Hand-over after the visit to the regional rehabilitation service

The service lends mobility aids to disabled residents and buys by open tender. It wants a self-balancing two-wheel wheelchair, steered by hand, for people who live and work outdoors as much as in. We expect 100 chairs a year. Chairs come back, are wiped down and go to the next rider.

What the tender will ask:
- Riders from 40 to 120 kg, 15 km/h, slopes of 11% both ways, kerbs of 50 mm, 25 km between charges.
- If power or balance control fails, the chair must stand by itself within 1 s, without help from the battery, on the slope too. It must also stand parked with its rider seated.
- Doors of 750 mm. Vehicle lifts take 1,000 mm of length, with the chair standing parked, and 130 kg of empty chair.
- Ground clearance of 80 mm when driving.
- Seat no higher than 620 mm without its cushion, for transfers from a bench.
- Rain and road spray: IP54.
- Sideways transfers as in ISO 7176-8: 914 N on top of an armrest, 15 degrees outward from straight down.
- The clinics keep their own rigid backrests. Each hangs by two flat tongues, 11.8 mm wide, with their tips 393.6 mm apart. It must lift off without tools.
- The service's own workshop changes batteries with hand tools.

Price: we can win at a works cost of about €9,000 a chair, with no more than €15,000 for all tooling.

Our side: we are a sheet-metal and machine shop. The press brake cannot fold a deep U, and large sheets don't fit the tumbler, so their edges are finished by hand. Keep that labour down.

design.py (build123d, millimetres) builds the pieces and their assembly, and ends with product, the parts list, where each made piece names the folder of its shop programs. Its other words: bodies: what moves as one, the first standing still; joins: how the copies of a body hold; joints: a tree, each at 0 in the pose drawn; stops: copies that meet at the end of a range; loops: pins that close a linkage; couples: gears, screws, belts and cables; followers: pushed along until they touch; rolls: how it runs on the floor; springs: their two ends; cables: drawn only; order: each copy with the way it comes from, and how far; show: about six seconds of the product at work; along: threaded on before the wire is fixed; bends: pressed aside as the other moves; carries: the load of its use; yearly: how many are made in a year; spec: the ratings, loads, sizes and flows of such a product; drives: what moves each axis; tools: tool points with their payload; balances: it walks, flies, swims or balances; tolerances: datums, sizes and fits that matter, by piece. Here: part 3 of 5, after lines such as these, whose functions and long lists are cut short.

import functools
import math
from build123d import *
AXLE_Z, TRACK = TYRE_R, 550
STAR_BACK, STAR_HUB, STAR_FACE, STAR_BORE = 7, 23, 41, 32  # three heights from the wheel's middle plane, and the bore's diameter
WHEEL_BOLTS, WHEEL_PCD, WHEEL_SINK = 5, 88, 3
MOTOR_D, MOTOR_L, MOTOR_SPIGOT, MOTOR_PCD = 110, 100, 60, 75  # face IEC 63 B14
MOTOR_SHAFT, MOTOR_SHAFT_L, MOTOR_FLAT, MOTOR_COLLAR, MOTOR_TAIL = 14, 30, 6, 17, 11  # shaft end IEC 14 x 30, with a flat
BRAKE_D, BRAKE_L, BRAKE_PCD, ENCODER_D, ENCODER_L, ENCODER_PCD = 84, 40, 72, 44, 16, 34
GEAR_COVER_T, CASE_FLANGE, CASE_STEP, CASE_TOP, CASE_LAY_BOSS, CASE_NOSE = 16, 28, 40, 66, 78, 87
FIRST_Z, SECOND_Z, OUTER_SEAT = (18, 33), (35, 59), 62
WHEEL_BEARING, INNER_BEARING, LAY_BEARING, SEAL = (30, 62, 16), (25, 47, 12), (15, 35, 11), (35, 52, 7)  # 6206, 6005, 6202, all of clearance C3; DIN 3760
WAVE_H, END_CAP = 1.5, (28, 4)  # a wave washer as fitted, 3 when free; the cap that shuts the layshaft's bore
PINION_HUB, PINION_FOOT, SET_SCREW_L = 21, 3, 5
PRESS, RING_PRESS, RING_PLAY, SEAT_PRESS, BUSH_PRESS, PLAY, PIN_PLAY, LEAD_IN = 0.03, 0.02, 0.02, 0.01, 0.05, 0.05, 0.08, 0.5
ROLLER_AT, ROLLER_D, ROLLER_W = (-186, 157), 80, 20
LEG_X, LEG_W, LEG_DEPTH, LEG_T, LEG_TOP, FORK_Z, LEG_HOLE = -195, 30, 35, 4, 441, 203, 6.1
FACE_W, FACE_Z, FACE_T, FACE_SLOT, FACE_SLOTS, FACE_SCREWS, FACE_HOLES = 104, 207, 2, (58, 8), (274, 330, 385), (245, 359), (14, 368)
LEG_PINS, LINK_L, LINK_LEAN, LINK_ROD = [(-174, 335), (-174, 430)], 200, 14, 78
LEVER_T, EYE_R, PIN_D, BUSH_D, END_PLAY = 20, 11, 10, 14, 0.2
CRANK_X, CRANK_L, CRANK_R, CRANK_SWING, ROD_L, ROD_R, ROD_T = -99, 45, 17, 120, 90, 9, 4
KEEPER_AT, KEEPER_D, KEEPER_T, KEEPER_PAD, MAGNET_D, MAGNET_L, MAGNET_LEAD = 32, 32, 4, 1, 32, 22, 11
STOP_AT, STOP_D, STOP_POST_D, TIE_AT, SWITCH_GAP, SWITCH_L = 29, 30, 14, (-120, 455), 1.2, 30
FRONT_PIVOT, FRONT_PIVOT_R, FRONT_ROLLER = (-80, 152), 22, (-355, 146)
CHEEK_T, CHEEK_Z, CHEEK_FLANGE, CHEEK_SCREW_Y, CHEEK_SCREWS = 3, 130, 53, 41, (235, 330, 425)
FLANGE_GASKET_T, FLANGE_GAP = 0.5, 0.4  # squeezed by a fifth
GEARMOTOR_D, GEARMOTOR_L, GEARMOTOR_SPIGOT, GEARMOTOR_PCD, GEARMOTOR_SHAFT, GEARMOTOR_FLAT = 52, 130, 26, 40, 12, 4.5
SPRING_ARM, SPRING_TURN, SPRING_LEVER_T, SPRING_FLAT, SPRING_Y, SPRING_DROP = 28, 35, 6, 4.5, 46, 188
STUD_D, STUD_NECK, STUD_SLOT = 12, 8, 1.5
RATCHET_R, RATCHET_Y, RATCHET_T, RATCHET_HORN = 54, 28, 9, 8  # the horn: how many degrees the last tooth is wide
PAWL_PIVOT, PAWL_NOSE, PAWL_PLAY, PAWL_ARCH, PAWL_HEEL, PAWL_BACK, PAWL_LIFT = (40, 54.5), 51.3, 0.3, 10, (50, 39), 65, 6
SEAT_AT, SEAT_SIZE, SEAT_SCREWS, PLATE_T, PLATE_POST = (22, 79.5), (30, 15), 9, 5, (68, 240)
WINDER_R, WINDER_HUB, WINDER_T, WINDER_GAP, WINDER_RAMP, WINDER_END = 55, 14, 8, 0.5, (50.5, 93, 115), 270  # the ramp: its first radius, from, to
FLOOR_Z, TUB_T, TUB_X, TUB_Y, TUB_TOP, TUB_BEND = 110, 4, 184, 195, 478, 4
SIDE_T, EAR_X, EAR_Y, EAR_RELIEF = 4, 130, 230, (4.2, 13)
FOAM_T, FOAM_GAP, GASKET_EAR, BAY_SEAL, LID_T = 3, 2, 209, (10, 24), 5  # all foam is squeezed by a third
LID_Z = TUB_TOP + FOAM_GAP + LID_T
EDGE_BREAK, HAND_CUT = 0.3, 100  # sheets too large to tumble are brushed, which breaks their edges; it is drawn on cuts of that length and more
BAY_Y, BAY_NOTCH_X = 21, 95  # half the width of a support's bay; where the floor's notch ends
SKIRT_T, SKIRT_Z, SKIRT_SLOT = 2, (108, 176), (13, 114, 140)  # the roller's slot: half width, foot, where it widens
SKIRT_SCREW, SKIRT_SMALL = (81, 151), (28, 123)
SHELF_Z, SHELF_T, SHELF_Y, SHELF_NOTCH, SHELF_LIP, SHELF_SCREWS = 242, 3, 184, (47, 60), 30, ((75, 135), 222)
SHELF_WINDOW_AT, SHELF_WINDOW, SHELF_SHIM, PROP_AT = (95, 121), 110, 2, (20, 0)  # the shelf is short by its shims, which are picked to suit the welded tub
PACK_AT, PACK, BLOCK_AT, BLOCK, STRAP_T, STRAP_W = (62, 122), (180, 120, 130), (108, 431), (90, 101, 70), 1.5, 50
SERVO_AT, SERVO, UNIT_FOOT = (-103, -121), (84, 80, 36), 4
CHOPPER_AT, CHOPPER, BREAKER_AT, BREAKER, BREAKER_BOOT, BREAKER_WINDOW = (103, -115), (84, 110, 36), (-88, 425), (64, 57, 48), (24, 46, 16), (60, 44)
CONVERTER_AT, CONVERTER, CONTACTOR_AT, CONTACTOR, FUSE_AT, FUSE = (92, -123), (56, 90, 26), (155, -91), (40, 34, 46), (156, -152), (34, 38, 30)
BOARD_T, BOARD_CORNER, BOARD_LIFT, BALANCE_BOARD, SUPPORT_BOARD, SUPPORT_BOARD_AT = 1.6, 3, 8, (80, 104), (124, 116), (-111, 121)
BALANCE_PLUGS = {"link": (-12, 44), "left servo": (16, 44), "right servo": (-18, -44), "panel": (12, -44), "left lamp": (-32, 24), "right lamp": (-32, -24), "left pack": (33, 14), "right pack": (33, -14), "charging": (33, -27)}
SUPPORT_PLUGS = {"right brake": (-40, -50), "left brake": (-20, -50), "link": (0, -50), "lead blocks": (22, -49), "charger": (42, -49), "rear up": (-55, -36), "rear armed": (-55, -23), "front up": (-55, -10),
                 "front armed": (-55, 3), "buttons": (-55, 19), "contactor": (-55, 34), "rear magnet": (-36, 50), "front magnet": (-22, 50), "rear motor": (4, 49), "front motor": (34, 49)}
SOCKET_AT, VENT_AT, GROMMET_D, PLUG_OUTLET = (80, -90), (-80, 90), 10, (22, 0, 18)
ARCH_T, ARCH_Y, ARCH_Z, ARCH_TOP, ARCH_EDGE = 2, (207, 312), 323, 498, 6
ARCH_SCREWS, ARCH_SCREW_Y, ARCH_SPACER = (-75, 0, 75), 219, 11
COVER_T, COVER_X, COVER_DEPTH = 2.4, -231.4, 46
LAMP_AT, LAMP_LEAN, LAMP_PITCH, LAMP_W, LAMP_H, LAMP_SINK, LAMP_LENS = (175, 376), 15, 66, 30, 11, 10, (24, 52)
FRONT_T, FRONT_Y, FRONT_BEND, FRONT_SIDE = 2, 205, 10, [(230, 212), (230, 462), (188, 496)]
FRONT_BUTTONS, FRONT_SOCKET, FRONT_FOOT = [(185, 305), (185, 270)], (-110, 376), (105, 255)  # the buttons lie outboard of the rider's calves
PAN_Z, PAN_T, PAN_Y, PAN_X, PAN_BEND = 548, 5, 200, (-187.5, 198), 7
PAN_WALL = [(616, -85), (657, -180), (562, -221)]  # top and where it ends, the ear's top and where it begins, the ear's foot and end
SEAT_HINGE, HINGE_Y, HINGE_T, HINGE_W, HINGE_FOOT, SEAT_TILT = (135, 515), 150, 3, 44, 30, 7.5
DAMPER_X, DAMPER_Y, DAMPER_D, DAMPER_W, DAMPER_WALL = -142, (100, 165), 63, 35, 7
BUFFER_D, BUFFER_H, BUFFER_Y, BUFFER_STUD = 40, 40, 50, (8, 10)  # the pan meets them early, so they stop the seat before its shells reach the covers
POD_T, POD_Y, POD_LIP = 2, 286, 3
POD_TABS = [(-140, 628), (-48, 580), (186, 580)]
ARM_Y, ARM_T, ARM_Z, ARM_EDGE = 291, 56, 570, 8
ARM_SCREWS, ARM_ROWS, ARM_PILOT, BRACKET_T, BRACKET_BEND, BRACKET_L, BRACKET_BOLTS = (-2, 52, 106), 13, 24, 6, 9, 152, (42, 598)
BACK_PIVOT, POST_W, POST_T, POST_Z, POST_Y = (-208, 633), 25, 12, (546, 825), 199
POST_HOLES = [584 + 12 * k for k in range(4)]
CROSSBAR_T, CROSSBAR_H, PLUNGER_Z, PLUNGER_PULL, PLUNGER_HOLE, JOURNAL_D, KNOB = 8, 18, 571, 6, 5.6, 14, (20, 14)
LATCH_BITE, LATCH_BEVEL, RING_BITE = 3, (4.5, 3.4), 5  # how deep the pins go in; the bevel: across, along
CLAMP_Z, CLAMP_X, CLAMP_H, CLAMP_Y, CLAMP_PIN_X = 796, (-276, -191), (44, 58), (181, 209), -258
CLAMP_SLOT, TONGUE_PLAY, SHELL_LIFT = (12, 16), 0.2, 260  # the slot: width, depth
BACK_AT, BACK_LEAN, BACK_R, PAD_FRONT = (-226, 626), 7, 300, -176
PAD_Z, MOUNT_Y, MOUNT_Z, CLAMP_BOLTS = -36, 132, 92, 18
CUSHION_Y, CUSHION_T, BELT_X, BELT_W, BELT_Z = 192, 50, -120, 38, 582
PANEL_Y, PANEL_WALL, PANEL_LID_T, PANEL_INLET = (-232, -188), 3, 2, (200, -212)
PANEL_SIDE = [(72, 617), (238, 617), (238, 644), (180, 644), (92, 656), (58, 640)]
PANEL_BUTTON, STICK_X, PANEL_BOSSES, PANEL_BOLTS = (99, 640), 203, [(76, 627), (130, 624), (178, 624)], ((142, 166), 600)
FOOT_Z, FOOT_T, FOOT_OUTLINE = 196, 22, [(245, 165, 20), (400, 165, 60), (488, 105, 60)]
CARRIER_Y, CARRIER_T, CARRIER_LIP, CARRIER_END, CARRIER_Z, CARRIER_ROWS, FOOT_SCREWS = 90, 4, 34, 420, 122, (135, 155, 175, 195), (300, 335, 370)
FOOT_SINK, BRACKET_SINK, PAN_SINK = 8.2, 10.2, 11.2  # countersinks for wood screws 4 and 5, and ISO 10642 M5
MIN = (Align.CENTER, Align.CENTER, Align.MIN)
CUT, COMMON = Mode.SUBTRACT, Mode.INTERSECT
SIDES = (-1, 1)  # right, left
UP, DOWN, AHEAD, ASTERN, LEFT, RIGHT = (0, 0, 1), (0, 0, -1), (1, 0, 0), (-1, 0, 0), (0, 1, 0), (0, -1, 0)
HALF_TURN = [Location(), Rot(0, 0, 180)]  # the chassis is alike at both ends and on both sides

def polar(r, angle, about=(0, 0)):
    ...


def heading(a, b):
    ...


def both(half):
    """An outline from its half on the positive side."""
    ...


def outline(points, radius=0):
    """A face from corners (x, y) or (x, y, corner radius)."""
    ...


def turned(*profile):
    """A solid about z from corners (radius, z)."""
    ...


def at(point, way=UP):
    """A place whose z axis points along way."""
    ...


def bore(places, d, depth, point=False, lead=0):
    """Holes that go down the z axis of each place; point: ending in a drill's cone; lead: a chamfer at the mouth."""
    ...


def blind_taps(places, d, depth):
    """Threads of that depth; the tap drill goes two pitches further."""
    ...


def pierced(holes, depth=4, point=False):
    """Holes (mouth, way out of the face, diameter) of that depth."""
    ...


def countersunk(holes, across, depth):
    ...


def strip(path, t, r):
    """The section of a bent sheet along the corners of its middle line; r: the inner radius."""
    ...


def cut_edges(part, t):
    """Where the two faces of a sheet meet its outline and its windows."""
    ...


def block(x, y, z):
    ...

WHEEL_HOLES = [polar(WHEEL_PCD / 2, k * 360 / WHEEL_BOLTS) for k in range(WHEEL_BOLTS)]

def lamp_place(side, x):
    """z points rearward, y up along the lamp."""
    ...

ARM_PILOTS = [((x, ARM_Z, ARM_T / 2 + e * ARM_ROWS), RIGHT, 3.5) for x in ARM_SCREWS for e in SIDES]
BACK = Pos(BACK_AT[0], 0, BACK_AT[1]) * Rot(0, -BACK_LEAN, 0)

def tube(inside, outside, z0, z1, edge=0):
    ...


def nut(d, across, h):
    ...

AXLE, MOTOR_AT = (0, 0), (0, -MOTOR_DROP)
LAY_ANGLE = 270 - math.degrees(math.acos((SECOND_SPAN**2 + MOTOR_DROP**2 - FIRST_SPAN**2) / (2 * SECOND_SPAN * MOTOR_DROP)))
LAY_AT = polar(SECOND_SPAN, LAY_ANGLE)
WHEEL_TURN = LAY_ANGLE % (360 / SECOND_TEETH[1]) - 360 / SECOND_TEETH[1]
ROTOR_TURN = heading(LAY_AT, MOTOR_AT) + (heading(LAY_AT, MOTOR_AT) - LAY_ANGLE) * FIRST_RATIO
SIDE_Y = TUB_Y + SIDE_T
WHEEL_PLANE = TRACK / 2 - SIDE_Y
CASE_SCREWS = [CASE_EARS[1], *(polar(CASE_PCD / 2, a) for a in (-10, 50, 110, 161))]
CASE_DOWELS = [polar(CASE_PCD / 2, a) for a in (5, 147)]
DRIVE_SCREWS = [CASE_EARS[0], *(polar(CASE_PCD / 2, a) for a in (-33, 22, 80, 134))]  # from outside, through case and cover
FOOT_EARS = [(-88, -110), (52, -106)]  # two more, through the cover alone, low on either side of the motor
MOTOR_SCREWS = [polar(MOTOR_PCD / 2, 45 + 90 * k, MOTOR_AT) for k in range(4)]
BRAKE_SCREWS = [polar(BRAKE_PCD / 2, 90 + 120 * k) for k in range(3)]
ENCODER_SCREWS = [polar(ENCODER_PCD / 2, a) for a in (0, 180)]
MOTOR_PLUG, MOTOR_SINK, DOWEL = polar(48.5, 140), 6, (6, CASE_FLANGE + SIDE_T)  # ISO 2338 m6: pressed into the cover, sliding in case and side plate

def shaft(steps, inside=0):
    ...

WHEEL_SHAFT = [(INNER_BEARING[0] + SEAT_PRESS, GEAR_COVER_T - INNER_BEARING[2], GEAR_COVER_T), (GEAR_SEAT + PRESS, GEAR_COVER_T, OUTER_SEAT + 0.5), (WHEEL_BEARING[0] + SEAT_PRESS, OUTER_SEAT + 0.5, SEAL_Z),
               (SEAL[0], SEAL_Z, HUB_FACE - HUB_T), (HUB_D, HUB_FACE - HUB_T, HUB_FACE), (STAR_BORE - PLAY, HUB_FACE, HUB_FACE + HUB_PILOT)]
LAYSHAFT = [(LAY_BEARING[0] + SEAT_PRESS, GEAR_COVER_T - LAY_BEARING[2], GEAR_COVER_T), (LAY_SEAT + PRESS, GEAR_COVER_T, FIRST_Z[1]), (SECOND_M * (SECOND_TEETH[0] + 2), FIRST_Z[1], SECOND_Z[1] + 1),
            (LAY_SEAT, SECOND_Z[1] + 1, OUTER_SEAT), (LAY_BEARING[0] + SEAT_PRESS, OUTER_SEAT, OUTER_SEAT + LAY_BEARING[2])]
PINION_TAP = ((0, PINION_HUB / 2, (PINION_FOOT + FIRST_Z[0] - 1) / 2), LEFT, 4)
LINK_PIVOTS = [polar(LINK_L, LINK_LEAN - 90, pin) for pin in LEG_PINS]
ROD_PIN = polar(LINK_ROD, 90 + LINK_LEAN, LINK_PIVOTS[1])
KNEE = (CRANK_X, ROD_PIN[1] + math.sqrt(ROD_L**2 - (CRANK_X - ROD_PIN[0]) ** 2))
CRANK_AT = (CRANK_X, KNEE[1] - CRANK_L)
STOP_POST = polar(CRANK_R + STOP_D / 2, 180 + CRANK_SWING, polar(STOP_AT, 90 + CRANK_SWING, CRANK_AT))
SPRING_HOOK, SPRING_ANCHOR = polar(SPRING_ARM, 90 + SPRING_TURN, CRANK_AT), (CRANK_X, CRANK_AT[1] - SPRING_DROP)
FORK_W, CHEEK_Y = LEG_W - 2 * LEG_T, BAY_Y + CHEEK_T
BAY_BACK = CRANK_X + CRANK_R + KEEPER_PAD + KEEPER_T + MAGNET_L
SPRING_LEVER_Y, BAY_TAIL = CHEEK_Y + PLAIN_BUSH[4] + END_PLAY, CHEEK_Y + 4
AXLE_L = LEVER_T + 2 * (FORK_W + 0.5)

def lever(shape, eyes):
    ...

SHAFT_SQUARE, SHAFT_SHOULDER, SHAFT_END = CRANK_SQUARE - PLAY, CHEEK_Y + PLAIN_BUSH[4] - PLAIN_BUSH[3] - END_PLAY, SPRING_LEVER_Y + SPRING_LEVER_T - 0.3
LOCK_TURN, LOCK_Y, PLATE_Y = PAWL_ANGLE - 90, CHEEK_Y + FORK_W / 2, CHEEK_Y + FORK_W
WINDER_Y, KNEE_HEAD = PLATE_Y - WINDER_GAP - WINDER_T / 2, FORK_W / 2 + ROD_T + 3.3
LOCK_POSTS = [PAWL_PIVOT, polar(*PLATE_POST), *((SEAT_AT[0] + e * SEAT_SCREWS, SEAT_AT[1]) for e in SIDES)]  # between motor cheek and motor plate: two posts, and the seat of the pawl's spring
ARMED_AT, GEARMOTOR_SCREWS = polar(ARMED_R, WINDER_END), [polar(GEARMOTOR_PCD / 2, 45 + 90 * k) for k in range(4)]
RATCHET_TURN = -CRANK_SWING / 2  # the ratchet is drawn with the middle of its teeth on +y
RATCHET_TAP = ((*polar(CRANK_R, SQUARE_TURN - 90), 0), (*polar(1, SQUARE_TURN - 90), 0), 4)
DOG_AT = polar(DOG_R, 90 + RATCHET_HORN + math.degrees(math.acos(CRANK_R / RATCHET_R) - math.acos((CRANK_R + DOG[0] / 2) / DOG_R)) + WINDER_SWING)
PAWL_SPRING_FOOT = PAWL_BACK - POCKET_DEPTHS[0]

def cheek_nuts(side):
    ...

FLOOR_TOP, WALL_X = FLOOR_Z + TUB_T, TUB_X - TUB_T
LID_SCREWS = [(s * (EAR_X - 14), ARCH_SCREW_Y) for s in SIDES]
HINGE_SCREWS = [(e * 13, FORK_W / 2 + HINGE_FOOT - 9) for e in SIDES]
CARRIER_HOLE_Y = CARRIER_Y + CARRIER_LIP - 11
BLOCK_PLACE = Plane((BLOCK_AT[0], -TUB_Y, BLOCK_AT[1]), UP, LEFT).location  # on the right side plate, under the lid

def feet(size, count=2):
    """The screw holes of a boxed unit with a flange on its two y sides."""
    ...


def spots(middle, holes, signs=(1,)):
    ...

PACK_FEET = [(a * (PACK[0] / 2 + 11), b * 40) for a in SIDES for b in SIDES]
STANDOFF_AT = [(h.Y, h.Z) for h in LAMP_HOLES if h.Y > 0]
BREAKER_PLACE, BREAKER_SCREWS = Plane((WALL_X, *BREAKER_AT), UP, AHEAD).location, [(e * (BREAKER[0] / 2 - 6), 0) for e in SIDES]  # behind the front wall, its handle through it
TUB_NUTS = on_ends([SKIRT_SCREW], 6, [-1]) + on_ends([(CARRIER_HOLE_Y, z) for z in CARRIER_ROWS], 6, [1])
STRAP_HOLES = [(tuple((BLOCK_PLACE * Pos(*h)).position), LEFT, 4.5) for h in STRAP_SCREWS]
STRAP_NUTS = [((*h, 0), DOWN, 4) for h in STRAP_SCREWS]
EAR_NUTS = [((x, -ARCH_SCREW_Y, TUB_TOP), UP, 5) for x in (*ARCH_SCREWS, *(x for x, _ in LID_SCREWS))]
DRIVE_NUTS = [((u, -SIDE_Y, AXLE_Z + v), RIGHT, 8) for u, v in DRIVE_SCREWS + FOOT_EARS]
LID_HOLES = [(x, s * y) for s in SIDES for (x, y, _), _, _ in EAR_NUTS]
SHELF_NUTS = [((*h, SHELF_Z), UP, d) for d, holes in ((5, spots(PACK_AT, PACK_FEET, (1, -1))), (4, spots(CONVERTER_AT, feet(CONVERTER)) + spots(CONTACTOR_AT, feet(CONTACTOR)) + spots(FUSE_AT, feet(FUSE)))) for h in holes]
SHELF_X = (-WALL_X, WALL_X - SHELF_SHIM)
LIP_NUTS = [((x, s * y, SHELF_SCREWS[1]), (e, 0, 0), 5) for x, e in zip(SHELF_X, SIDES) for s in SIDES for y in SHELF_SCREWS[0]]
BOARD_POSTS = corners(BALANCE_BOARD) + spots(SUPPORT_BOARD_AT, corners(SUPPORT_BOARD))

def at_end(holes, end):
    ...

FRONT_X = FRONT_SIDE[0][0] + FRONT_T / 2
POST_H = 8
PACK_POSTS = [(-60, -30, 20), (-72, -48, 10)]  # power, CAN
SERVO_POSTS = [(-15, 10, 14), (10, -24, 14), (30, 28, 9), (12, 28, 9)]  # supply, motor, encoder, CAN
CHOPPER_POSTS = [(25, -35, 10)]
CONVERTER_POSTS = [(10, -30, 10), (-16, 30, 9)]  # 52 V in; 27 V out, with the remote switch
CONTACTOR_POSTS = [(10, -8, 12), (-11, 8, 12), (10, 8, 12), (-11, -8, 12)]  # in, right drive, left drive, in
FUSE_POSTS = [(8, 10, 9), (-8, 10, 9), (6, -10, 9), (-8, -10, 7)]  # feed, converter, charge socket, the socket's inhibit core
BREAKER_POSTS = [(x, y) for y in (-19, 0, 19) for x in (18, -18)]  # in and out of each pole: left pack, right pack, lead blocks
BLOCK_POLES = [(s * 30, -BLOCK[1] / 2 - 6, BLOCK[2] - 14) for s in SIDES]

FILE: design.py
def panel_part(d, length, *head):
    """A part that goes through a panel at z = 0 and takes a nut; head: corners (radius, z) above the panel."""
    return turned((0, -length), (d / 2, -length), (d / 2, 0), *head, (0, head[-1][1]))


# ---------------------------------------------------------------- seat, drawn where it sits
PAN_TOP, PAN_OUT = PAN_Z + PAN_T, PAN_Y + PAN_T
BRACKET_X = ARM_SCREWS[1]
LUG_SCREWS, LUG_THREAD = [SEAT_HINGE[0] + e * 22 for e in SIDES], 15


def on_walls(holes, d):
    return [((x, s * PAN_OUT, z), (0, s, 0), d) for s in SIDES for x, z in holes]


PAN_HOLES = on_walls([BACK_PIVOT], 8.2) + on_walls([(BRACKET_X + e * BRACKET_BOLTS[0], BRACKET_BOLTS[1]) for e in SIDES], 9) + on_walls([(x, PANEL_BOLTS[1]) for x in PANEL_BOLTS[0]], 4.5) + on_walls([(BACK_PIVOT[0], PLUNGER_Z)], PLUNGER_HOLE)
PAN_HOLES += on_walls([(BELT_X, BELT_Z)], 6.6)
PAN_TAPS = on_walls(POD_TABS, 4)
PAN_SINKS = [((x, s * HINGE_Y, PAN_TOP), UP, 5.5) for s in SIDES for x in LUG_SCREWS]


def make_seat_pan(edge_break=EDGE_BREAK):
    y, z = PAN_Y + PAN_T / 2, PAN_Z + PAN_T / 2
    (top, ramp), (ear_top, ear), (ear_foot, end) = PAN_WALL
    with BuildPart() as p:
        with BuildSketch(Plane.YZ):
            add(strip(both([(y, ear_top), (y, z)]), PAN_T, PAN_BEND))
        extrude(amount=250, both=True)
        with BuildSketch(Plane.XZ):
            add(outline([(PAN_X[0], PAN_Z - 5), (PAN_X[1], PAN_Z - 5), (PAN_X[1], top, 15), (ramp, top, 10), (ear, ear_top, 20), (end, ear_top, 10), (end, ear_foot, 8), (PAN_X[0], ear_foot, 2)]))
        extrude(amount=PAN_OUT, both=True, mode=COMMON)
        if edge_break:
            chamfer(cut_edges(p.part, PAN_T), edge_break)
        add(pierced(PAN_HOLES + PAN_TAPS, PAN_T), mode=CUT)
        add(countersunk(PAN_SINKS, PAN_SINK, PAN_T), mode=CUT)
    return p.part


LUG_TAPS = [((x - SEAT_HINGE[0], PAN_Z - SEAT_HINGE[1], 0), LEFT, 5) for x in LUG_SCREWS]


def hinge_lug_outline():
    """About the seat's hinge; the toe stands on the lid and ends the seat's rebound."""
    top, toe = PAN_Z - SEAT_HINGE[1], LID_Z - SEAT_HINGE[1]
    return outline([(-31, top), (-31, 14, 8), (-10, -16, 12), (20, toe, 8), (38, toe, 2), (31, top)])


def make_hinge_lug():
    with BuildPart() as p:
        add(lever(hinge_lug_outline(), [((0, 0), BUSH_D)]))
        add(blind_taps([at(*hole[:2]) for hole in LUG_TAPS], 5, LUG_THREAD), mode=CUT)
    return p.part


def make_hinge_angle():
    t, high = HINGE_T, SEAT_HINGE[1] - LID_Z
    with BuildPart() as p:
        with BuildSketch(Plane.YZ):
            add(strip([(FORK_W / 2 + t / 2, high + 12), (FORK_W / 2 + t / 2, t / 2), (FORK_W / 2 + HINGE_FOOT, t / 2)], t, t))
        extrude(amount=HINGE_W / 2, both=True)
        fillet(p.edges().filter_by(Axis.Y).group_by(Axis.Z)[-1], 16)
        add(pierced([((0, FORK_W / 2 + t, high), LEFT, 6.1), *(((*h, t), UP, 5.5) for h in HINGE_SCREWS)]), mode=CUT)
    return p.part


def make_damper():
    with BuildPart() as p:
        with BuildSketch(Plane.XZ):
            with Locations((0, DAMPER_D / 2)):
                Circle(DAMPER_D / 2 + 0.4)
                Circle(DAMPER_D / 2 - DAMPER_WALL, mode=CUT)
        extrude(amount=DAMPER_W / 2, both=True)
        add(block((-50, 50), (-50, 50), (0, DAMPER_D)), mode=COMMON)
        with Locations((0, 0, DAMPER_D)):
            CounterBoreHole(2.75, 5.5, DAMPER_D - DAMPER_WALL)
    return p.part


BRACKET_HOLES = [((e * BRACKET_BOLTS[0], -PAN_OUT, BRACKET_BOLTS[1]), LEFT, 9) for e in SIDES]
BRACKET_SINKS = [((x - BRACKET_X, z - ARM_Y, ARM_Z - BRACKET_T), DOWN, 5.5) for (x, _, z), _, _ in ARM_PILOTS]


def make_armrest_bracket():
    """A transfer, 914 N at 15 degrees outward, gives 111 MPa in it and 131 in the pan's wall."""
    y, z = -PAN_OUT - BRACKET_T / 2, ARM_Z - BRACKET_T / 2
    with BuildPart() as p:
        with BuildSketch(Plane.YZ):
            add(strip([(y, PAN_WALL[0][0] - 3), (y, z), (2 - ARM_Y, z)], BRACKET_T, BRACKET_BEND))
        extrude(amount=BRACKET_L / 2, both=True)
        fillet(p.edges().filter_by(Axis.Z).group_by(Axis.Y)[0], 5)
        add(pierced(BRACKET_HOLES, BRACKET_T), mode=CUT)
        add(countersunk(BRACKET_SINKS, BRACKET_SINK, BRACKET_T), mode=CUT)
    return p.part


CROSSBAR_Z = POST_Z[0] + CROSSBAR_H / 2
POST_CROSS_HOLES = [((0, POST_T / 2, z), LEFT, d) for z, d in ((BACK_PIVOT[1], JOURNAL_D), (PLUNGER_Z, 8), *((CLAMP_Z + e * CLAMP_BOLTS, 6) for e in SIDES))]
POST_ROW = [((-POST_W / 2, 0, z), ASTERN, 5.5) for z in (CROSSBAR_Z, *POST_HOLES)]
CROSSBAR_TAPS = [((-CROSSBAR_T / 2, s * (POST_Y - POST_T / 2), 0), ASTERN, 5) for s in SIDES]


def make_back_post():
    with BuildPart() as p:
        add(block((-POST_W / 2, POST_W / 2), (-POST_T / 2, POST_T / 2), POST_Z))
        add(pierced(POST_CROSS_HOLES, POST_T) + pierced(POST_ROW, POST_W), mode=CUT)
    return p.part


def make_crossbar():
    with BuildPart() as p:
        Box(CROSSBAR_T, 2 * POST_Y, CROSSBAR_H)
        add(pierced(CROSSBAR_TAPS, CROSSBAR_T), mode=CUT)
    return p.part


CLAMP_T, CLAMP_GROOVE, CLAMP_GROOVE_W, CLAMP_SINK = CLAMP_Y[1] - CLAMP_Y[0], POST_Y - CLAMP_Y[0], POST_W + 0.2, 6
CLAMP_SCREWS, CLAMP_TAP = [(BACK_PIVOT[0], e * CLAMP_BOLTS, CLAMP_T) for e in SIDES], ((CLAMP_X[0], 0, CLAMP_SLOT[1] / 2), ASTERN, 8)
CLAMP_WALL, RING_Y = CLAMP_PIN_X - CLAMP_SLOT[0] / 2 - CLAMP_X[0], CLAMP_Y[0] + CLAMP_SLOT[1] / 2


def clamp_outline():
    half = [(CLAMP_X[0], CLAMP_H[0] / 2, 10), (CLAMP_PIN_X + 12, CLAMP_H[0] / 2, 30), (BACK_PIVOT[0] - 18, CLAMP_H[1] / 2, 30), (CLAMP_X[1], CLAMP_H[1] / 2, 2)]
    return outline([*half, *((x, -y, r) for x, y, r in reversed(half))])


def make_back_clamp():
    """z points outward from the clamp's inner face, which has a groove for the post and one for the backrest's tongue."""
    with BuildPart() as p:
        extrude(clamp_outline(), CLAMP_T, dir=UP)
        for x, wide, deep in ((BACK_PIVOT[0], CLAMP_GROOVE_W, CLAMP_GROOVE), (CLAMP_PIN_X, *CLAMP_SLOT)):
            with Locations((x, 0, 0)):
                Box(wide, 100, deep, align=MIN, mode=CUT)
        with Locations(*CLAMP_SCREWS):
            CounterBoreHole(3.3, 5.5, CLAMP_SINK)
        add(pierced([CLAMP_TAP], CLAMP_WALL), mode=CUT)
    return p.part


BACK_PIN = [(8, -PAN_T - 10, 0), (JOURNAL_D - PIN_PLAY, 0, PAN_Y - POST_Y + POST_T + 0.1), (KNOB[0], PAN_Y - POST_Y + POST_T + 0.1, PAN_Y - POST_Y + POST_T + 0.1 + KNOB[1])]
BACK_PIN_RELIEF = (6.2, -2, 0)


def make_back_pin():
    with BuildPart() as p:
        add(shaft(BACK_PIN))
        add(tube(BACK_PIN_RELIEF[0], 20, *BACK_PIN_RELIEF[1:]), mode=CUT)
    return p.part


def make_plunger_body():
    with BuildPart() as p:
        add([nut(6, 10, 8), tube(5.1, 8, -POST_T, 8)])
        add(tube(0, 6.6, 4 - PLUNGER_PULL, 6), mode=CUT)
    return p.part


def plunger_pin(reach, *head):
    """reach: how far it stands out of its body; head: corners (radius, z)."""
    tip, collar = -POST_T - reach, 4 - PLUNGER_PULL
    return turned((0, tip), (2, tip), (2.5, tip + 0.5), (2.5, collar), (3.2, collar), (3.2, collar + 2), (2.5, collar + 2), (2.5, 8.2), *head)


def make_ring_pin():
    with BuildPart() as p:
        add(plunger_pin(RING_BITE, (5, 8.2), (5, 15), (0, 15)))
        with Locations((0, -12, 12)):
            Torus(13, 1.2)
    return p.part


def make_plunger_pin():
    """The bevel faces forward (+x): as the backrest is raised, the edge of the pan's ear pushes the pin back, and it clicks home."""
    reach, (across, along) = PAN_Y - POST_Y + LATCH_BITE, LATCH_BEVEL
    with BuildPart() as p:
        add(plunger_pin(reach, (6, 8.2), (6, 14), (9, 16), (9, 21), (0, 22)))
        with BuildSketch(Plane.XZ.shift_origin((2.5, 0, -POST_T - reach))):
            add(outline([(-2 * across, -along), (across, -along), (across, 2 * along)]))
        extrude(amount=3, both=True, mode=CUT)
    return p.part


def make_cushion():
    with BuildPart() as p:
        add(block((PAD_FRONT, PAN_X[1]), (-CUSHION_Y, CUSHION_Y), (PAN_TOP, PAN_TOP + CUSHION_T)))
        fillet(p.edges(), 14)
    return p.part


def make_seat_belt():
    y, z = PAN_Y - 1, PAN_TOP + CUSHION_T + 1
    with BuildPart() as p:
        with BuildSketch(Plane.YZ.offset(BELT_X)):
            add(strip(both([(y, BELT_Z - 12), (y, z)]), 2, 8))
        extrude(amount=BELT_W / 2, both=True)
        with Locations((BELT_X, 0, z - 1)):
            Box(BELT_W + 12, 70, 12, align=MIN)
        add(pierced([((BELT_X, s * PAN_Y, BELT_Z), (0, s, 0), 6.6) for s in SIDES]), mode=CUT)
    return p.part


PANEL_MID, PANEL_DECK, PANEL_NOSE = sum(PANEL_Y) / 2, PANEL_SIDE[2][1], PANEL_SIDE[1][0]
STOP_BUTTON = (PANEL_NOSE, PANEL_MID, (PANEL_SIDE[1][1] + PANEL_DECK) / 2)
DISPLAY = Pos(sum(p[0] for p in PANEL_SIDE[3:5]) / 2, PANEL_MID, sum(p[1] for p in PANEL_SIDE[3:5]) / 2) * Rot(0, 180 - heading(*PANEL_SIDE[3:5]), 0)
DISPLAY_SIZE = (56, 26, 1.5)


def make_panel_housing():
    with BuildPart() as p:
        with BuildSketch(Plane.XZ.offset(-PANEL_Y[1])):
            add(outline(PANEL_SIDE, 4))
        extrude(amount=PANEL_Y[1] - PANEL_Y[0])
        add(block((PANEL_BOLTS[0][0] - 10, PANEL_BOLTS[0][1] + 9), (PANEL_Y[0], -PAN_OUT), (PANEL_BOLTS[1] - 8, PANEL_SIDE[0][1] + 1)))
        with BuildSketch(Plane.XZ.offset(-PANEL_Y[1])):
            add(outline(PANEL_SIDE, 4))
            offset(amount=-PANEL_WALL)
            with Locations(*PANEL_BOSSES):
                Circle(4.5, mode=CUT)
        extrude(amount=PANEL_Y[1] - PANEL_Y[0] - PANEL_WALL, mode=CUT)
        add(bore([at((x, PANEL_Y[1], z), LEFT) for x, z in PANEL_BOSSES], 2.3, 10) + bore([at((x, -PAN_OUT, PANEL_BOLTS[1]), LEFT) for x in PANEL_BOLTS[0]], 5, 9), mode=CUT)
        add(pierced([((PANEL_BUTTON[0], PANEL_Y[0], PANEL_BUTTON[1]), RIGHT, 12.4), (STOP_BUTTON, AHEAD, 12.4), ((STICK_X, PANEL_MID, PANEL_DECK), UP, 16.4), ((*PANEL_INLET, PANEL_SIDE[0][1]), DOWN, GROMMET_D)]), mode=CUT)
        with Locations(DISPLAY):
            Box(DISPLAY_SIZE[0] + 0.6, DISPLAY_SIZE[1] + 0.6, 2 * DISPLAY_SIZE[2], mode=CUT)
            Cylinder(11, 10, mode=CUT)
    return p.part


def make_panel_lid():
    with BuildPart() as p:
        with BuildSketch(Plane.XZ.offset(-PANEL_Y[1])):
            add(outline(PANEL_SIDE, 4))
            with Locations(*PANEL_BOSSES):
                Circle(1.6, mode=CUT)
        extrude(amount=-PANEL_LID_T)
    return p.part


STICK_BALL = 5


def make_joystick_base():
    with BuildPart() as p:
        add(panel_part(16, 11, (14, 0), (14, 3), (9, 8)))
        with Locations((0, 0, 4)):
            Sphere(STICK_BALL + 0.1, mode=CUT)
    return p.part


def make_joystick():
    with BuildPart() as p:
        Sphere(STICK_BALL)
        add(turned((0, 0), (2, 0), (2, 16), (7, 20), (11, 44, 8), (8, 54, 5), (0, 54)))
    return p.part


# ---------------------------------------------------------------- where the copies sit: piece -> lot -> places
PLACES = {}


def place(piece, lot, *where):
    PLACES.setdefault(piece, {}).setdefault(lot, []).extend(where or [Location()])


def copies(piece, part):
    return [where * part for lot in PLACES[piece].values() for where in lot]


def of(piece, *lots):
    """The names of a piece's copies in those lots, or of all."""
    tags = [lot for lot, where in PLACES[piece].items() for _ in where]
    return [f"{piece}-{k + 1}" for k, lot in enumerate(tags) if not lots or lot in lots]


def across(p, y=0):
    """On the axis along y through (x, z); the place's own x and y are x and z, and its z points to the right."""
    return Plane.XZ.location * Pos(*p, -y)


def clinch(lot, frame, holes, wall):
    """Self-clinching nuts behind those holes."""
    for mouth, way, d in holes:
        place(f"Clinch nut M{d}", lot, frame * at(Vector(mouth) - Vector(way) * wall, -Vector(way)))


HANDS, ENDS = ("right", "left"), ("rear", "front")
DRIVE = {hand: turn * across((0, AXLE_Z), -SIDE_Y) for hand, turn in zip(HANDS, HALF_TURN)}
BAY = dict(zip(ENDS, HALF_TURN))

for piece in ("Rear tub half", "Front tub half", "Lid", "Lid gasket", "Shelf", "Rear plate", "Rear cover", "Front panel", "Left foot bracket", "Right foot bracket", "Leg", "Leg face", "Seat pan", "Right side shell", "Left side shell",
              "Right back mount", "Left back mount", "Cushion", "Seat belt", "Panel housing", "Panel lid"):
    place(piece, "")

for (hand, drive), turn in zip(DRIVE.items(), HALF_TURN):
    axle, lay, motor = drive * Rot(0, 0, WHEEL_TURN), drive * Pos(*LAY_AT) * Rot(0, 0, LAY_ANGLE), drive * Pos(*MOTOR_AT)
    wheel, brake, encoder = axle * Pos(0, 0, WHEEL_PLANE), motor * Pos(0, 0, -MOTOR_L), motor * Pos(0, 0, -MOTOR_L - BRAKE_L)
    for where, pieces in ((turn, ("Side plate", "Wheel arch")), (drive, ("Gear cover", "Gear case")), (wheel, ("Tyre", "Rim", "Trim ring")), (axle, ("Wheel shaft", "Wheel key", "Output gear", "Circlip")),
                          (lay, ("Layshaft", "Layshaft key", "First gear")), (motor, ("Motor case",)), (motor * Rot(0, 0, ROTOR_TURN), ("Motor rotor", "Motor pinion")),
                          (brake, ("Brake magnet", "Brake disc")), (encoder, ("Encoder head", "Encoder disc"))):
        for piece in pieces:
            place(piece, hand, where)
    for ring in ("inner ring", "outer ring"):
        place(f"Wheel bearing {ring}", hand, axle * Pos(0, 0, OUTER_SEAT))
        place(f"Cover bearing {ring}", hand, axle * Pos(0, 0, WHEEL_SHAFT[0][1]))
        place(f"Layshaft bearing {ring}", f"{hand} cover", lay * Pos(0, 0, LAYSHAFT[0][1]))
        place(f"Layshaft bearing {ring}", f"{hand} case", lay * Pos(0, 0, OUTER_SEAT))
    place("Cover shim", hand, drive * Pos(0, 0, WHEEL_SHAFT[0][1] - WAVE_H))
    place("Layshaft wave washer", hand, drive * Pos(*LAY_AT, LAYSHAFT[0][1]))
    place("End cap", hand, drive * Pos(*LAY_AT, CASE_LAY_BOSS - END_CAP[1]))
    place("Set screw", hand, motor * Rot(0, 0, ROTOR_TURN) * at((0, MOTOR_FLAT + SET_SCREW_L, PINION_TAP[0][2]), LEFT))
    place("Shaft seal", hand, drive * Pos(0, 0, CASE_NOSE - SEAL[2]))
    place("Dowel", hand, *(drive * Pos(*h, -SIDE_T) for h in CASE_DOWELS))
    place("Case screw", hand, *(drive * Pos(*h, CASE_FLANGE) for h in CASE_SCREWS))
    place("Motor screw", hand, *(drive * Pos(*h, GEAR_COVER_T - MOTOR_SINK) for h in MOTOR_SCREWS))
    place("Brake screw", hand, *(brake * at((*h, -BRAKE_L), DOWN) for h in BRAKE_SCREWS))
    place("Encoder screw", hand, *(encoder * at((*h, -ENCODER_L), DOWN) for h in ENCODER_SCREWS))
    place("Drive screw", hand, *(drive * Pos(*h, CASE_FLANGE) for h in DRIVE_SCREWS))
    place("Foot screw", hand, *(drive * Pos(*h, GEAR_COVER_T) for h in FOOT_EARS))
    place("Slot filler", hand, *(turn * Pos(e * (EAR_X + EAR_RELIEF[0] / 2), -TUB_Y - SIDE_T / 2, TUB_TOP) for e in SIDES))
    clinch(f"{hand} side", turn, DRIVE_NUTS, SIDE_T)
    clinch(f"{hand} ear", turn, EAR_NUTS, SIDE_T)
    place("Wheel screw", hand, *(wheel * Pos(*h, STAR_FACE - WHEEL_SINK) for h in WHEEL_HOLES))
    place("Arch spacer", hand, *(turn * Pos(x, -ARCH_SCREW_Y, LID_Z) for x in ARCH_SCREWS))
    place("Arch screw", hand, *(turn * Pos(x, -ARCH_SCREW_Y, ARCH_TOP) for x in ARCH_SCREWS))
    place("Lid screw", "", *(turn * Pos(*h, LID_Z) for h in LID_SCREWS))
    place("Servo drive", hand, turn * Pos(*SERVO_AT, FLOOR_TOP))
    place("Servo screw", "", *(turn * Pos(*h, FLOOR_TOP + UNIT_FOOT) for h in spots(SERVO_AT, feet(SERVO, 4))))
    place("Battery pack", "", turn * Pos(*PACK_AT, SHELF_Z))
    place("Shelf screw", "pack", *(turn * Pos(*h, SHELF_Z + UNIT_FOOT) for h in spots(PACK_AT, PACK_FEET)))
    for piece in ("Lead block", "Block pad", "Block strap"):
        place(piece, hand, turn * BLOCK_PLACE)
    clinch(f"{hand} strap", turn * BLOCK_PLACE, STRAP_NUTS, STRAP_T)
    place("Cover screw", f"{hand} strap", *(turn * at((x, -SIDE_Y, z), RIGHT) for (x, _, z), _, _ in STRAP_HOLES))


def pivot(lot, frame, p, post, bush, reach):
    """A post screwed between two plates whose outer faces lie reach to each side, and the bush that turns on it."""
    place(post, lot, frame * across(p))
    if bush:
        place(bush, lot, frame * across(p))
    for s, side in zip(SIDES, HANDS):
        place("Post screw", f"{lot} {side}", frame * at((p[0], s * reach, p[1]), (0, s, 0)))


for end, bay in BAY.items():
    crank, lock = bay * across(CRANK_AT) * Rot(0, 0, -90), lambda y: bay * across(CRANK_AT, y) * Rot(0, 0, LOCK_TURN)
    ratchet, winder, motor, middle = lock(RATCHET_Y + RATCHET_T / 2) * Rot(0, 0, RATCHET_TURN), lock(WINDER_Y), lock(PLATE_Y + PLATE_T), lock(LOCK_Y)
    for piece in ("Motor cheek", "Plain cheek", "Bay seal", "Cheek seal"):
        place(piece, end, bay)
    for s, side in zip(SIDES, HANDS):
        clinch(f"{end} {side} cheek", bay, cheek_nuts(s), CHEEK_T)
        place("Flange gasket", f"{end} {side}", bay * Pos(TUB_T - TUB_X + FLANGE_GAP - FLANGE_GASKET_T, s * CHEEK_SCREW_Y, 0))
        place("Blanking plug", f"{end} {side}", *(bay * at((x, s * CHEEK_Y, z), (0, s, 0)) for x, z in ([FRONT_PIVOT] if end == "rear" else LINK_PIVOTS)))
    clinch(f"{end} lip", Location(), at_end(LIP_NUTS, 1 if end == "front" else -1), SHELF_T)
    clinch(f"{end} wall", Location(), at_end(TUB_NUTS, 1 if end == "front" else -1), TUB_T)
    for where, pieces in ((crank, ("Crank", "Crank shaft")), (ratchet, ("Ratchet",)), (winder, ("Winder",)), (motor, ("Motor plate", "Gearmotor case", "Gearmotor shaft")), (middle, ("Pawl",))):
        for piece in pieces:
            place(piece, end, where)
    place("Set screw", f"{end} crank", crank * at((SHAFT_SQUARE / 2 + SET_SCREW_L, 0, 0), AHEAD))
    place("Set screw", f"{end} ratchet", ratchet * at(Vector(RATCHET_TAP[1]) * (SHAFT_SQUARE / 2 + SET_SCREW_L), RATCHET_TAP[1]))
    place("Set screw", f"{end} winder", winder * at((GEARMOTOR_FLAT + SET_SCREW_L, 0, 0), AHEAD))
    place("Dog", end, winder * Pos(*DOG_AT, -WINDER_T / 2))
    place("Gearmotor screw", end, *(motor * Pos(*h, PLATE_T) for h in GEARMOTOR_SCREWS))
    place("Spring seat", end, middle * Pos(*SEAT_AT))
    place("Pawl spring", end, middle * at((SEAT_AT[0], PAWL_SPRING_FOOT, 0), LEFT))
    place("Short bush", f"{end} pawl", middle * Pos(*PAWL_PIVOT))
    for lot, p in zip(("pawl", "plate"), LOCK_POSTS):
        place("Short post", f"{end} {lot}", middle * Pos(*p))
    place("Post screw", f"{end} lock right", *(lock(BAY_Y) * Pos(*p) for p in LOCK_POSTS))
    place("Post screw", f"{end} lock left", *(motor * at((*p, 0), DOWN) for p in LOCK_POSTS))
    place("Keeper pad", end, crank * at((-KEEPER_AT, CRANK_R, 0), LEFT))
    place("Keeper", end, crank * at((-KEEPER_AT, CRANK_R + KEEPER_PAD, 0), LEFT))
    place("Keeper screw", end, crank * at((-KEEPER_AT, CRANK_R + KEEPER_PAD + KEEPER_T - 0.2, 0), LEFT))
    place("Holding magnet", end, bay * at((BAY_BACK, 0, CRANK_AT[1] + KEEPER_AT), ASTERN))
    place("Cover screw", f"{end} magnet", bay * at((BAY_BACK + CHEEK_T, 0, CRANK_AT[1] + KEEPER_AT), AHEAD))
    place("Sheet screw", end, crank * Pos(0, 0, SPRING_LEVER_Y + SPRING_LEVER_T + 1.2))
    place("Lever washer", end, crank * Pos(0, 0, SPRING_LEVER_Y + SPRING_LEVER_T))
    place("Motor bush", end, bay * at((CRANK_X, CHEEK_Y, CRANK_AT[1]), LEFT))
    place("Shaft bush", end, bay * across(CRANK_AT, -CHEEK_Y))
    place("Spring lever", end, crank * Pos(0, 0, SPRING_LEVER_Y))
    place("Lever stud", end, bay * across(SPRING_HOOK, -SPRING_LEVER_Y - SPRING_LEVER_T))
    place("Anchor stud", end, bay * across(SPRING_ANCHOR, -CHEEK_Y))
    place("Lock nut", end, bay * across(SPRING_ANCHOR, -BAY_Y) * Rot(180, 0, 0))
    line = polar(1, heading(SPRING_ANCHOR, SPRING_HOOK))
    place("Support spring", end, bay * at((SPRING_ANCHOR[0], -SPRING_Y, SPRING_ANCHOR[1]), (line[0], 0, line[1])) * Pos(0, 0, STUD_D / 2))
    place("End switch", f"{end} up", bay * across(KNEE, -KNEE_HEAD - SWITCH_GAP))  # it sees the head of the knee's screw
    place("Switch nut", f"{end} up", bay * across(KNEE, -CHEEK_Y))
    place("End switch", f"{end} armed", lock(PLATE_Y - WINDER_GAP + SWITCH_GAP) * at((*ARMED_AT, 0), DOWN))  # it sees the winder at rest
    place("Switch nut", f"{end} armed", motor * at((*ARMED_AT, 0), DOWN))
    for side, y in zip(HANDS, (-FORK_W / 2, FORK_W / 2 + ROD_T)):
        place("Rod plate", f"{end} {side}", bay * across(KNEE, y) * Rot(0, 0, heading(KNEE, ROD_PIN)))
    pivot(f"{end} knee", bay, KNEE, "Short post", "Short bush", FORK_W / 2 + ROD_T)
    pivot(f"{end} rod", bay, ROD_PIN, "Short post", "Short bush", FORK_W / 2 + ROD_T)
    pivot(f"{end} stop", bay, STOP_POST, "Stop post", None, CHEEK_Y)
    pivot(f"{end} tie", bay, TIE_AT, "Long post", None, CHEEK_Y)
    place("Stop sleeve", end, bay * across(STOP_POST))
    place("Wall screw", f"{end} bay", *(bay * at((-TUB_X, s * CHEEK_SCREW_Y, z), ASTERN) for s in SIDES for z in CHEEK_SCREWS))
    place("Shelf screw", f"{end} shelf", *(bay * at((-TUB_X, s * y, SHELF_SCREWS[1]), ASTERN) for s in SIDES for y in SHELF_SCREWS[0]))
    place("Grommet", end, *(bay * at((-TUB_X, s * LAMP_AT[0], LAMP_AT[1]), ASTERN) for s in SIDES))
    place(f"{end.title()} standoff", "", *(bay * at((-TUB_X, s * y, z), ASTERN) for s in SIDES for y, z in STANDOFF_AT + [FRONT_FOOT] * (end == "front")))

for lot, foot, pin in zip(("lower", "upper"), LINK_PIVOTS, LEG_PINS):
    place("Link", lot, across(foot) * Rot(0, 0, 90 + LINK_LEAN))
    pivot(f"{lot} pivot", Location(), foot, "Long post", "Long bush", CHEEK_Y)
    pivot(f"{lot} pin", Location(), pin, "Short post", "Short bush", LEG_W / 2)
pivot("roller", Location(), ROLLER_AT, "Short post", None, LEG_W / 2)
pivot("arm pivot", BAY["front"], FRONT_PIVOT, "Long post", "Long bush", CHEEK_Y)
place("Front arm", "", BAY["front"] * across(FRONT_PIVOT))
place("Roller axle", "", BAY["front"] * across(FRONT_ROLLER))
place("Plate screw", "face", *(at((LEG_X - FACE_T, 0, z), ASTERN) for z in FACE_SCREWS))
for piece in ("Roller core", "Roller tread"):
    place(piece, "rear", across(ROLLER_AT))
    for s, hand in zip(SIDES, HANDS):
        place(piece, hand, across((-FRONT_ROLLER[0], FRONT_ROLLER[1]), s * (LEVER_T + FORK_W + 0.5) / 2))

for s, hand in zip(SIDES, HANDS):
    out, inward = (0, s, 0), (0, -s, 0)
    place("Axle washer", hand, at((-FRONT_ROLLER[0], s * AXLE_L / 2, FRONT_ROLLER[1]), out))
    place("Post screw", f"axle {hand}", at((-FRONT_ROLLER[0], s * (AXLE_L / 2 + 1.6), FRONT_ROLLER[1]), out))
    place("Wall screw", "rear plate", at((-TUB_X - SKIRT_T, s * SKIRT_SCREW[0], SKIRT_SCREW[1]), ASTERN))
    place("Plate screw", "rear plate", at((-TUB_X - SKIRT_T, s * SKIRT_SMALL[0], SKIRT_SMALL[1]), ASTERN))
    place("Tail lamp", "", lamp_place(s, COVER_X + LAMP_SINK))
    place("Lamp screw", "", *(at((COVER_X + LAMP_SINK - LAMP_H + 5, s * y, z), ASTERN) for y, z in STANDOFF_AT))
    place("Cover screw", "front", *(at((FRONT_X, s * y, z), AHEAD) for y, z in (*STANDOFF_AT, FRONT_FOOT)))
    place("Long wall screw", "foot", *(at((TUB_X + CARRIER_T, s * CARRIER_HOLE_Y, z), AHEAD) for z in CARRIER_ROWS[:-1]))
    place("Wall screw", "spare row", at((TUB_X, s * CARRIER_HOLE_Y, CARRIER_ROWS[-1]), AHEAD))  # shuts the row that the footboard's height leaves free
    place("Footboard screw", "", *(at((x, s * CARRIER_HOLE_Y, FOOT_Z - CARRIER_T + 0.1), DOWN) for x in FOOT_SCREWS))
    hinge = Pos(SEAT_HINGE[0], s * HINGE_Y, LID_Z)
    place("Hinge lug", hand, across(SEAT_HINGE, s * HINGE_Y))
    pivot(f"{hand} hinge", Pos(0, s * HINGE_Y), SEAT_HINGE, "Short post", "Short bush", FORK_W / 2 + HINGE_T)
    for turn, side in zip(HALF_TURN, HANDS[::-1]):
        place("Hinge angle", f"{hand} {side}", hinge * turn)
        place("Hinge screw", "", *(hinge * turn * Pos(*h, HINGE_T) for h in HINGE_SCREWS))
    place("Lug screw", "", *(Pos(x, s * HINGE_Y, PAN_TOP) for x in LUG_SCREWS))
    place("Damper", "", *(Pos(DAMPER_X, s * y, LID_Z) for y in DAMPER_Y))
    place("Damper screw", "", *(Pos(DAMPER_X, s * y, LID_Z + DAMPER_WALL) for y in DAMPER_Y))
    place("Buffer", "", Pos(DAMPER_X, s * BUFFER_Y, LID_Z))
    place("Shell screw", hand, *(at((x, s * (PAN_OUT + POD_T), z), out) for x, z in POD_TABS))
    bracket = Pos(BRACKET_X, 0) * HALF_TURN[s > 0]
    place("Armrest", hand, across((0, 0), s * (ARM_Y - ARM_T / 2) + ARM_T / 2))
    place("Armrest bracket", hand, bracket)
    place("Armrest screw", hand, *(bracket * at((x, y, z + 0.1), DOWN) for (x, y, z), _, _ in BRACKET_SINKS))
    place("Bracket screw", hand, *(at((BRACKET_X + e * BRACKET_BOLTS[0], s * PAN_Y, BRACKET_BOLTS[1]), inward) for e in SIDES))
    place("Bracket nut", hand, *(Plane((BRACKET_X + e * BRACKET_BOLTS[0], s * (PAN_OUT + BRACKET_T), BRACKET_BOLTS[1]), AHEAD, out).location for e in SIDES))
    place("Back post", hand, Pos(BACK_PIVOT[0], s * (POST_Y - POST_T / 2)))
    place("Crossbar screw", "", at((BACK_PIVOT[0] - POST_W / 2, s * (POST_Y - POST_T / 2), CROSSBAR_Z), ASTERN))
    place("Back pin", hand, at((BACK_PIVOT[0], s * PAN_Y, BACK_PIVOT[1]), inward))
    place("Back nut", hand, Plane((BACK_PIVOT[0], s * PAN_OUT, BACK_PIVOT[1]), UP, out).location)
    place("Back clamp", hand, Plane((0, s * CLAMP_Y[0], CLAMP_Z), AHEAD, out).location)
    place("Clamp screw", hand, *(at((BACK_PIVOT[0], s * (CLAMP_Y[1] - CLAMP_SINK), CLAMP_Z + e * CLAMP_BOLTS), out) for e in SIDES))
    for piece in ("Ring pin body", "Ring pin"):
        place(piece, hand, Plane((CLAMP_X[0], s * RING_Y, CLAMP_Z), RIGHT, ASTERN).location)
    place("Shelf shim", "", *(Plane((SHELF_X[1], s * y, SHELF_SCREWS[1]), LEFT, AHEAD).location for y in SHELF_SCREWS[0]))
    place("Belt screw", hand, at((BELT_X, s * (PAN_Y - 2), BELT_Z), inward))
    place("Lock nut", f"{hand} belt", at((BELT_X, s * PAN_OUT, BELT_Z), out))

place("Footboard", "", Pos(0, 0, FOOT_Z))
place("Crossbar", "", Pos(PAN_X[0] - CROSSBAR_T / 2, 0, CROSSBAR_Z))
for piece in ("Back shell", "Back pad", "Back flap"):
    place(piece, "", BACK)
for piece in ("Plunger body", "Plunger pin"):
    place(piece, "", Plane((BACK_PIVOT[0], POST_T - POST_Y, PLUNGER_Z), AHEAD, LEFT).location)
for piece, middle, size in (("Converter", CONVERTER_AT, CONVERTER), ("Contactor", CONTACTOR_AT, CONTACTOR), ("Fuse box", FUSE_AT, FUSE)):
    place(piece, "", Pos(*middle, SHELF_Z))
    place("Unit screw", "", *(Pos(*h, SHELF_Z + UNIT_FOOT) for h in spots(middle, feet(size))))
BOARD_Z = SHELF_Z - SHELF_T + BOARD_LIFT
place("Balance board", "", Pos(0, 0, BOARD_Z))
place("Support board", "", Pos(*SUPPORT_BOARD_AT, BOARD_Z))
place("Board standoff", "", *(Pos(*h, SHELF_Z - SHELF_T) for h in BOARD_POSTS))
place("Board screw", "", *(Pos(*h, BOARD_Z + BOARD_T) for h in BOARD_POSTS))
clinch("shelf", Location(), SHELF_NUTS, SHELF_T)
place("Shelf prop", "", Pos(*PROP_AT, FLOOR_TOP))
place("Cover screw", "prop", Pos(*PROP_AT, SHELF_Z))
place("Lid washer", "", *(Pos(*h, TUB_TOP) for h in LID_HOLES))
place("Panel socket", "", Pos(*SOCKET_AT, LID_Z - LID_T))
place("Button nut", "socket", Pos(*SOCKET_AT, LID_Z))
place("Panel plug", "", Pos(*SOCKET_AT, LID_Z + 3.5))
place("Brake chopper", "", Pos(*CHOPPER_AT, FLOOR_TOP))
place("Servo screw", "chopper", *(Pos(*h, FLOOR_TOP + UNIT_FOOT) for h in spots(CHOPPER_AT, feet(CHOPPER, 4))))
place("Breaker", "", BREAKER_PLACE)
place("Cover screw", "breaker", *(BREAKER_PLACE * Pos(*h, TUB_T) for h in BREAKER_SCREWS))
place("Vent", "", Pos(*VENT_AT, LID_Z))
place("Panel grommet", "", at((*PANEL_INLET, PANEL_SIDE[0][1]), DOWN))
place("Panel screw", "", *(at((x, -PAN_Y, PANEL_BOLTS[1]), LEFT) for x in PANEL_BOLTS[0]))
place("Panel insert", "", *(at((x, -PAN_OUT, PANEL_BOLTS[1]), LEFT) for x in PANEL_BOLTS[0]))
place("Panel lid screw", "", *(at((x, PANEL_Y[1] + PANEL_LID_T, z), LEFT) for x, z in PANEL_BOSSES))
place("Display", "", DISPLAY)
place("Joystick", "", Pos(STICK_X, PANEL_MID, PANEL_DECK + 4))
for piece, lot, where, wall, held_by in (("Push button", "power", at((PANEL_BUTTON[0], PANEL_Y[0], PANEL_BUTTON[1]), RIGHT), PANEL_WALL, "Button nut"), ("Stop button", "stop", Plane(STOP_BUTTON, LEFT, AHEAD).location, PANEL_WALL, "Button nut"),
                                         ("Joystick base", "", Pos(STICK_X, PANEL_MID, PANEL_DECK), PANEL_WALL, "Joystick nut"), ("Charge socket", "", at((FRONT_X, *FRONT_SOCKET), AHEAD), FRONT_T, "Socket nut"),
                                         *(("Release button", "brakes", at((FRONT_X, *h), AHEAD), FRONT_T, "Button nut") for h in FRONT_BUTTONS)):
    place(piece, lot, where)
    place(held_by, lot, where * Pos(0, 0, -wall - 3))


# ---------------------------------------------------------------- cables
PLUG_H = 6


def lead(piece, k, point, way=UP):
    """Where a cable meets a piece's copy k, and the way it leaves."""
    where = [p for lot in PLACES[piece].values() for p in lot][k] * at(point, way)
    return where.position, where.z_axis.direction


def post(piece, n, k=0, way=None):
    """On top of a unit's terminal; with way, a ring lug that leaves it sideways."""
    size, posts = {"Battery pack": (PACK, PACK_POSTS), "Servo drive": (SERVO, SERVO_POSTS), "Brake chopper": (CHOPPER, CHOPPER_POSTS), "Converter": (CONVERTER, CONVERTER_POSTS),
                   "Contactor": (CONTACTOR, CONTACTOR_POSTS), "Fuse box": (FUSE, FUSE_POSTS)}[piece]
    x, y, d = posts[n]
    return lead(piece, k, Vector(x, y, size[2] + POST_H - 3) + Vector(way) * d / 2, way) if way else lead(piece, k, (x, y, size[2] + POST_H))


def breaker(n, down=False):
    x, y = BREAKER_POSTS[n]
    return lead("Breaker", 0, (x - 5, y, 3 - BREAKER[2] - POST_H), ASTERN) if down else lead("Breaker", 0, (x, y, -BREAKER[2] - POST_H), DOWN)


def balance(plug):
    return lead("Balance board", 0, (*BALANCE_PLUGS[plug], BOARD_T + PLUG_H))


def support(plug, pin=0):
    return lead("Support board", 0, (SUPPORT_PLUGS[plug][0] + pin, SUPPORT_PLUGS[plug][1], BOARD_T + PLUG_H))


def pole(k, n):
    x, y, z = BLOCK_POLES[n]
    return lead("Lead block", k, (x, y + 2, z + 1))


def grommet(end, side):
    """Outward through the grommet on that side of the chassis."""
    return Vector(end * TUB_X, side * LAMP_AT[0], LAMP_AT[1]), Vector(end, 0, 0)


def cable(d, start, *way, seat=0):
    """From one lead to another, over points and through holes; the last so many of them ride on the seat."""
    stations = [start, *(p if len(p) == 2 else (Vector(p), None) for p in way[:-1]), (way[-1][0], -way[-1][1])]
    through = []
    for k, (point, ahead) in enumerate(stations):
        ahead = ahead or ((stations[k + 1][0] - point).normalized() + (point - stations[k - 1][0]).normalized()).normalized()
        through.append(["seat" if k >= len(stations) - seat else "chassis", list(point), list(ahead)])
    return {"d": d, "finish": "black rubber", "through": through}
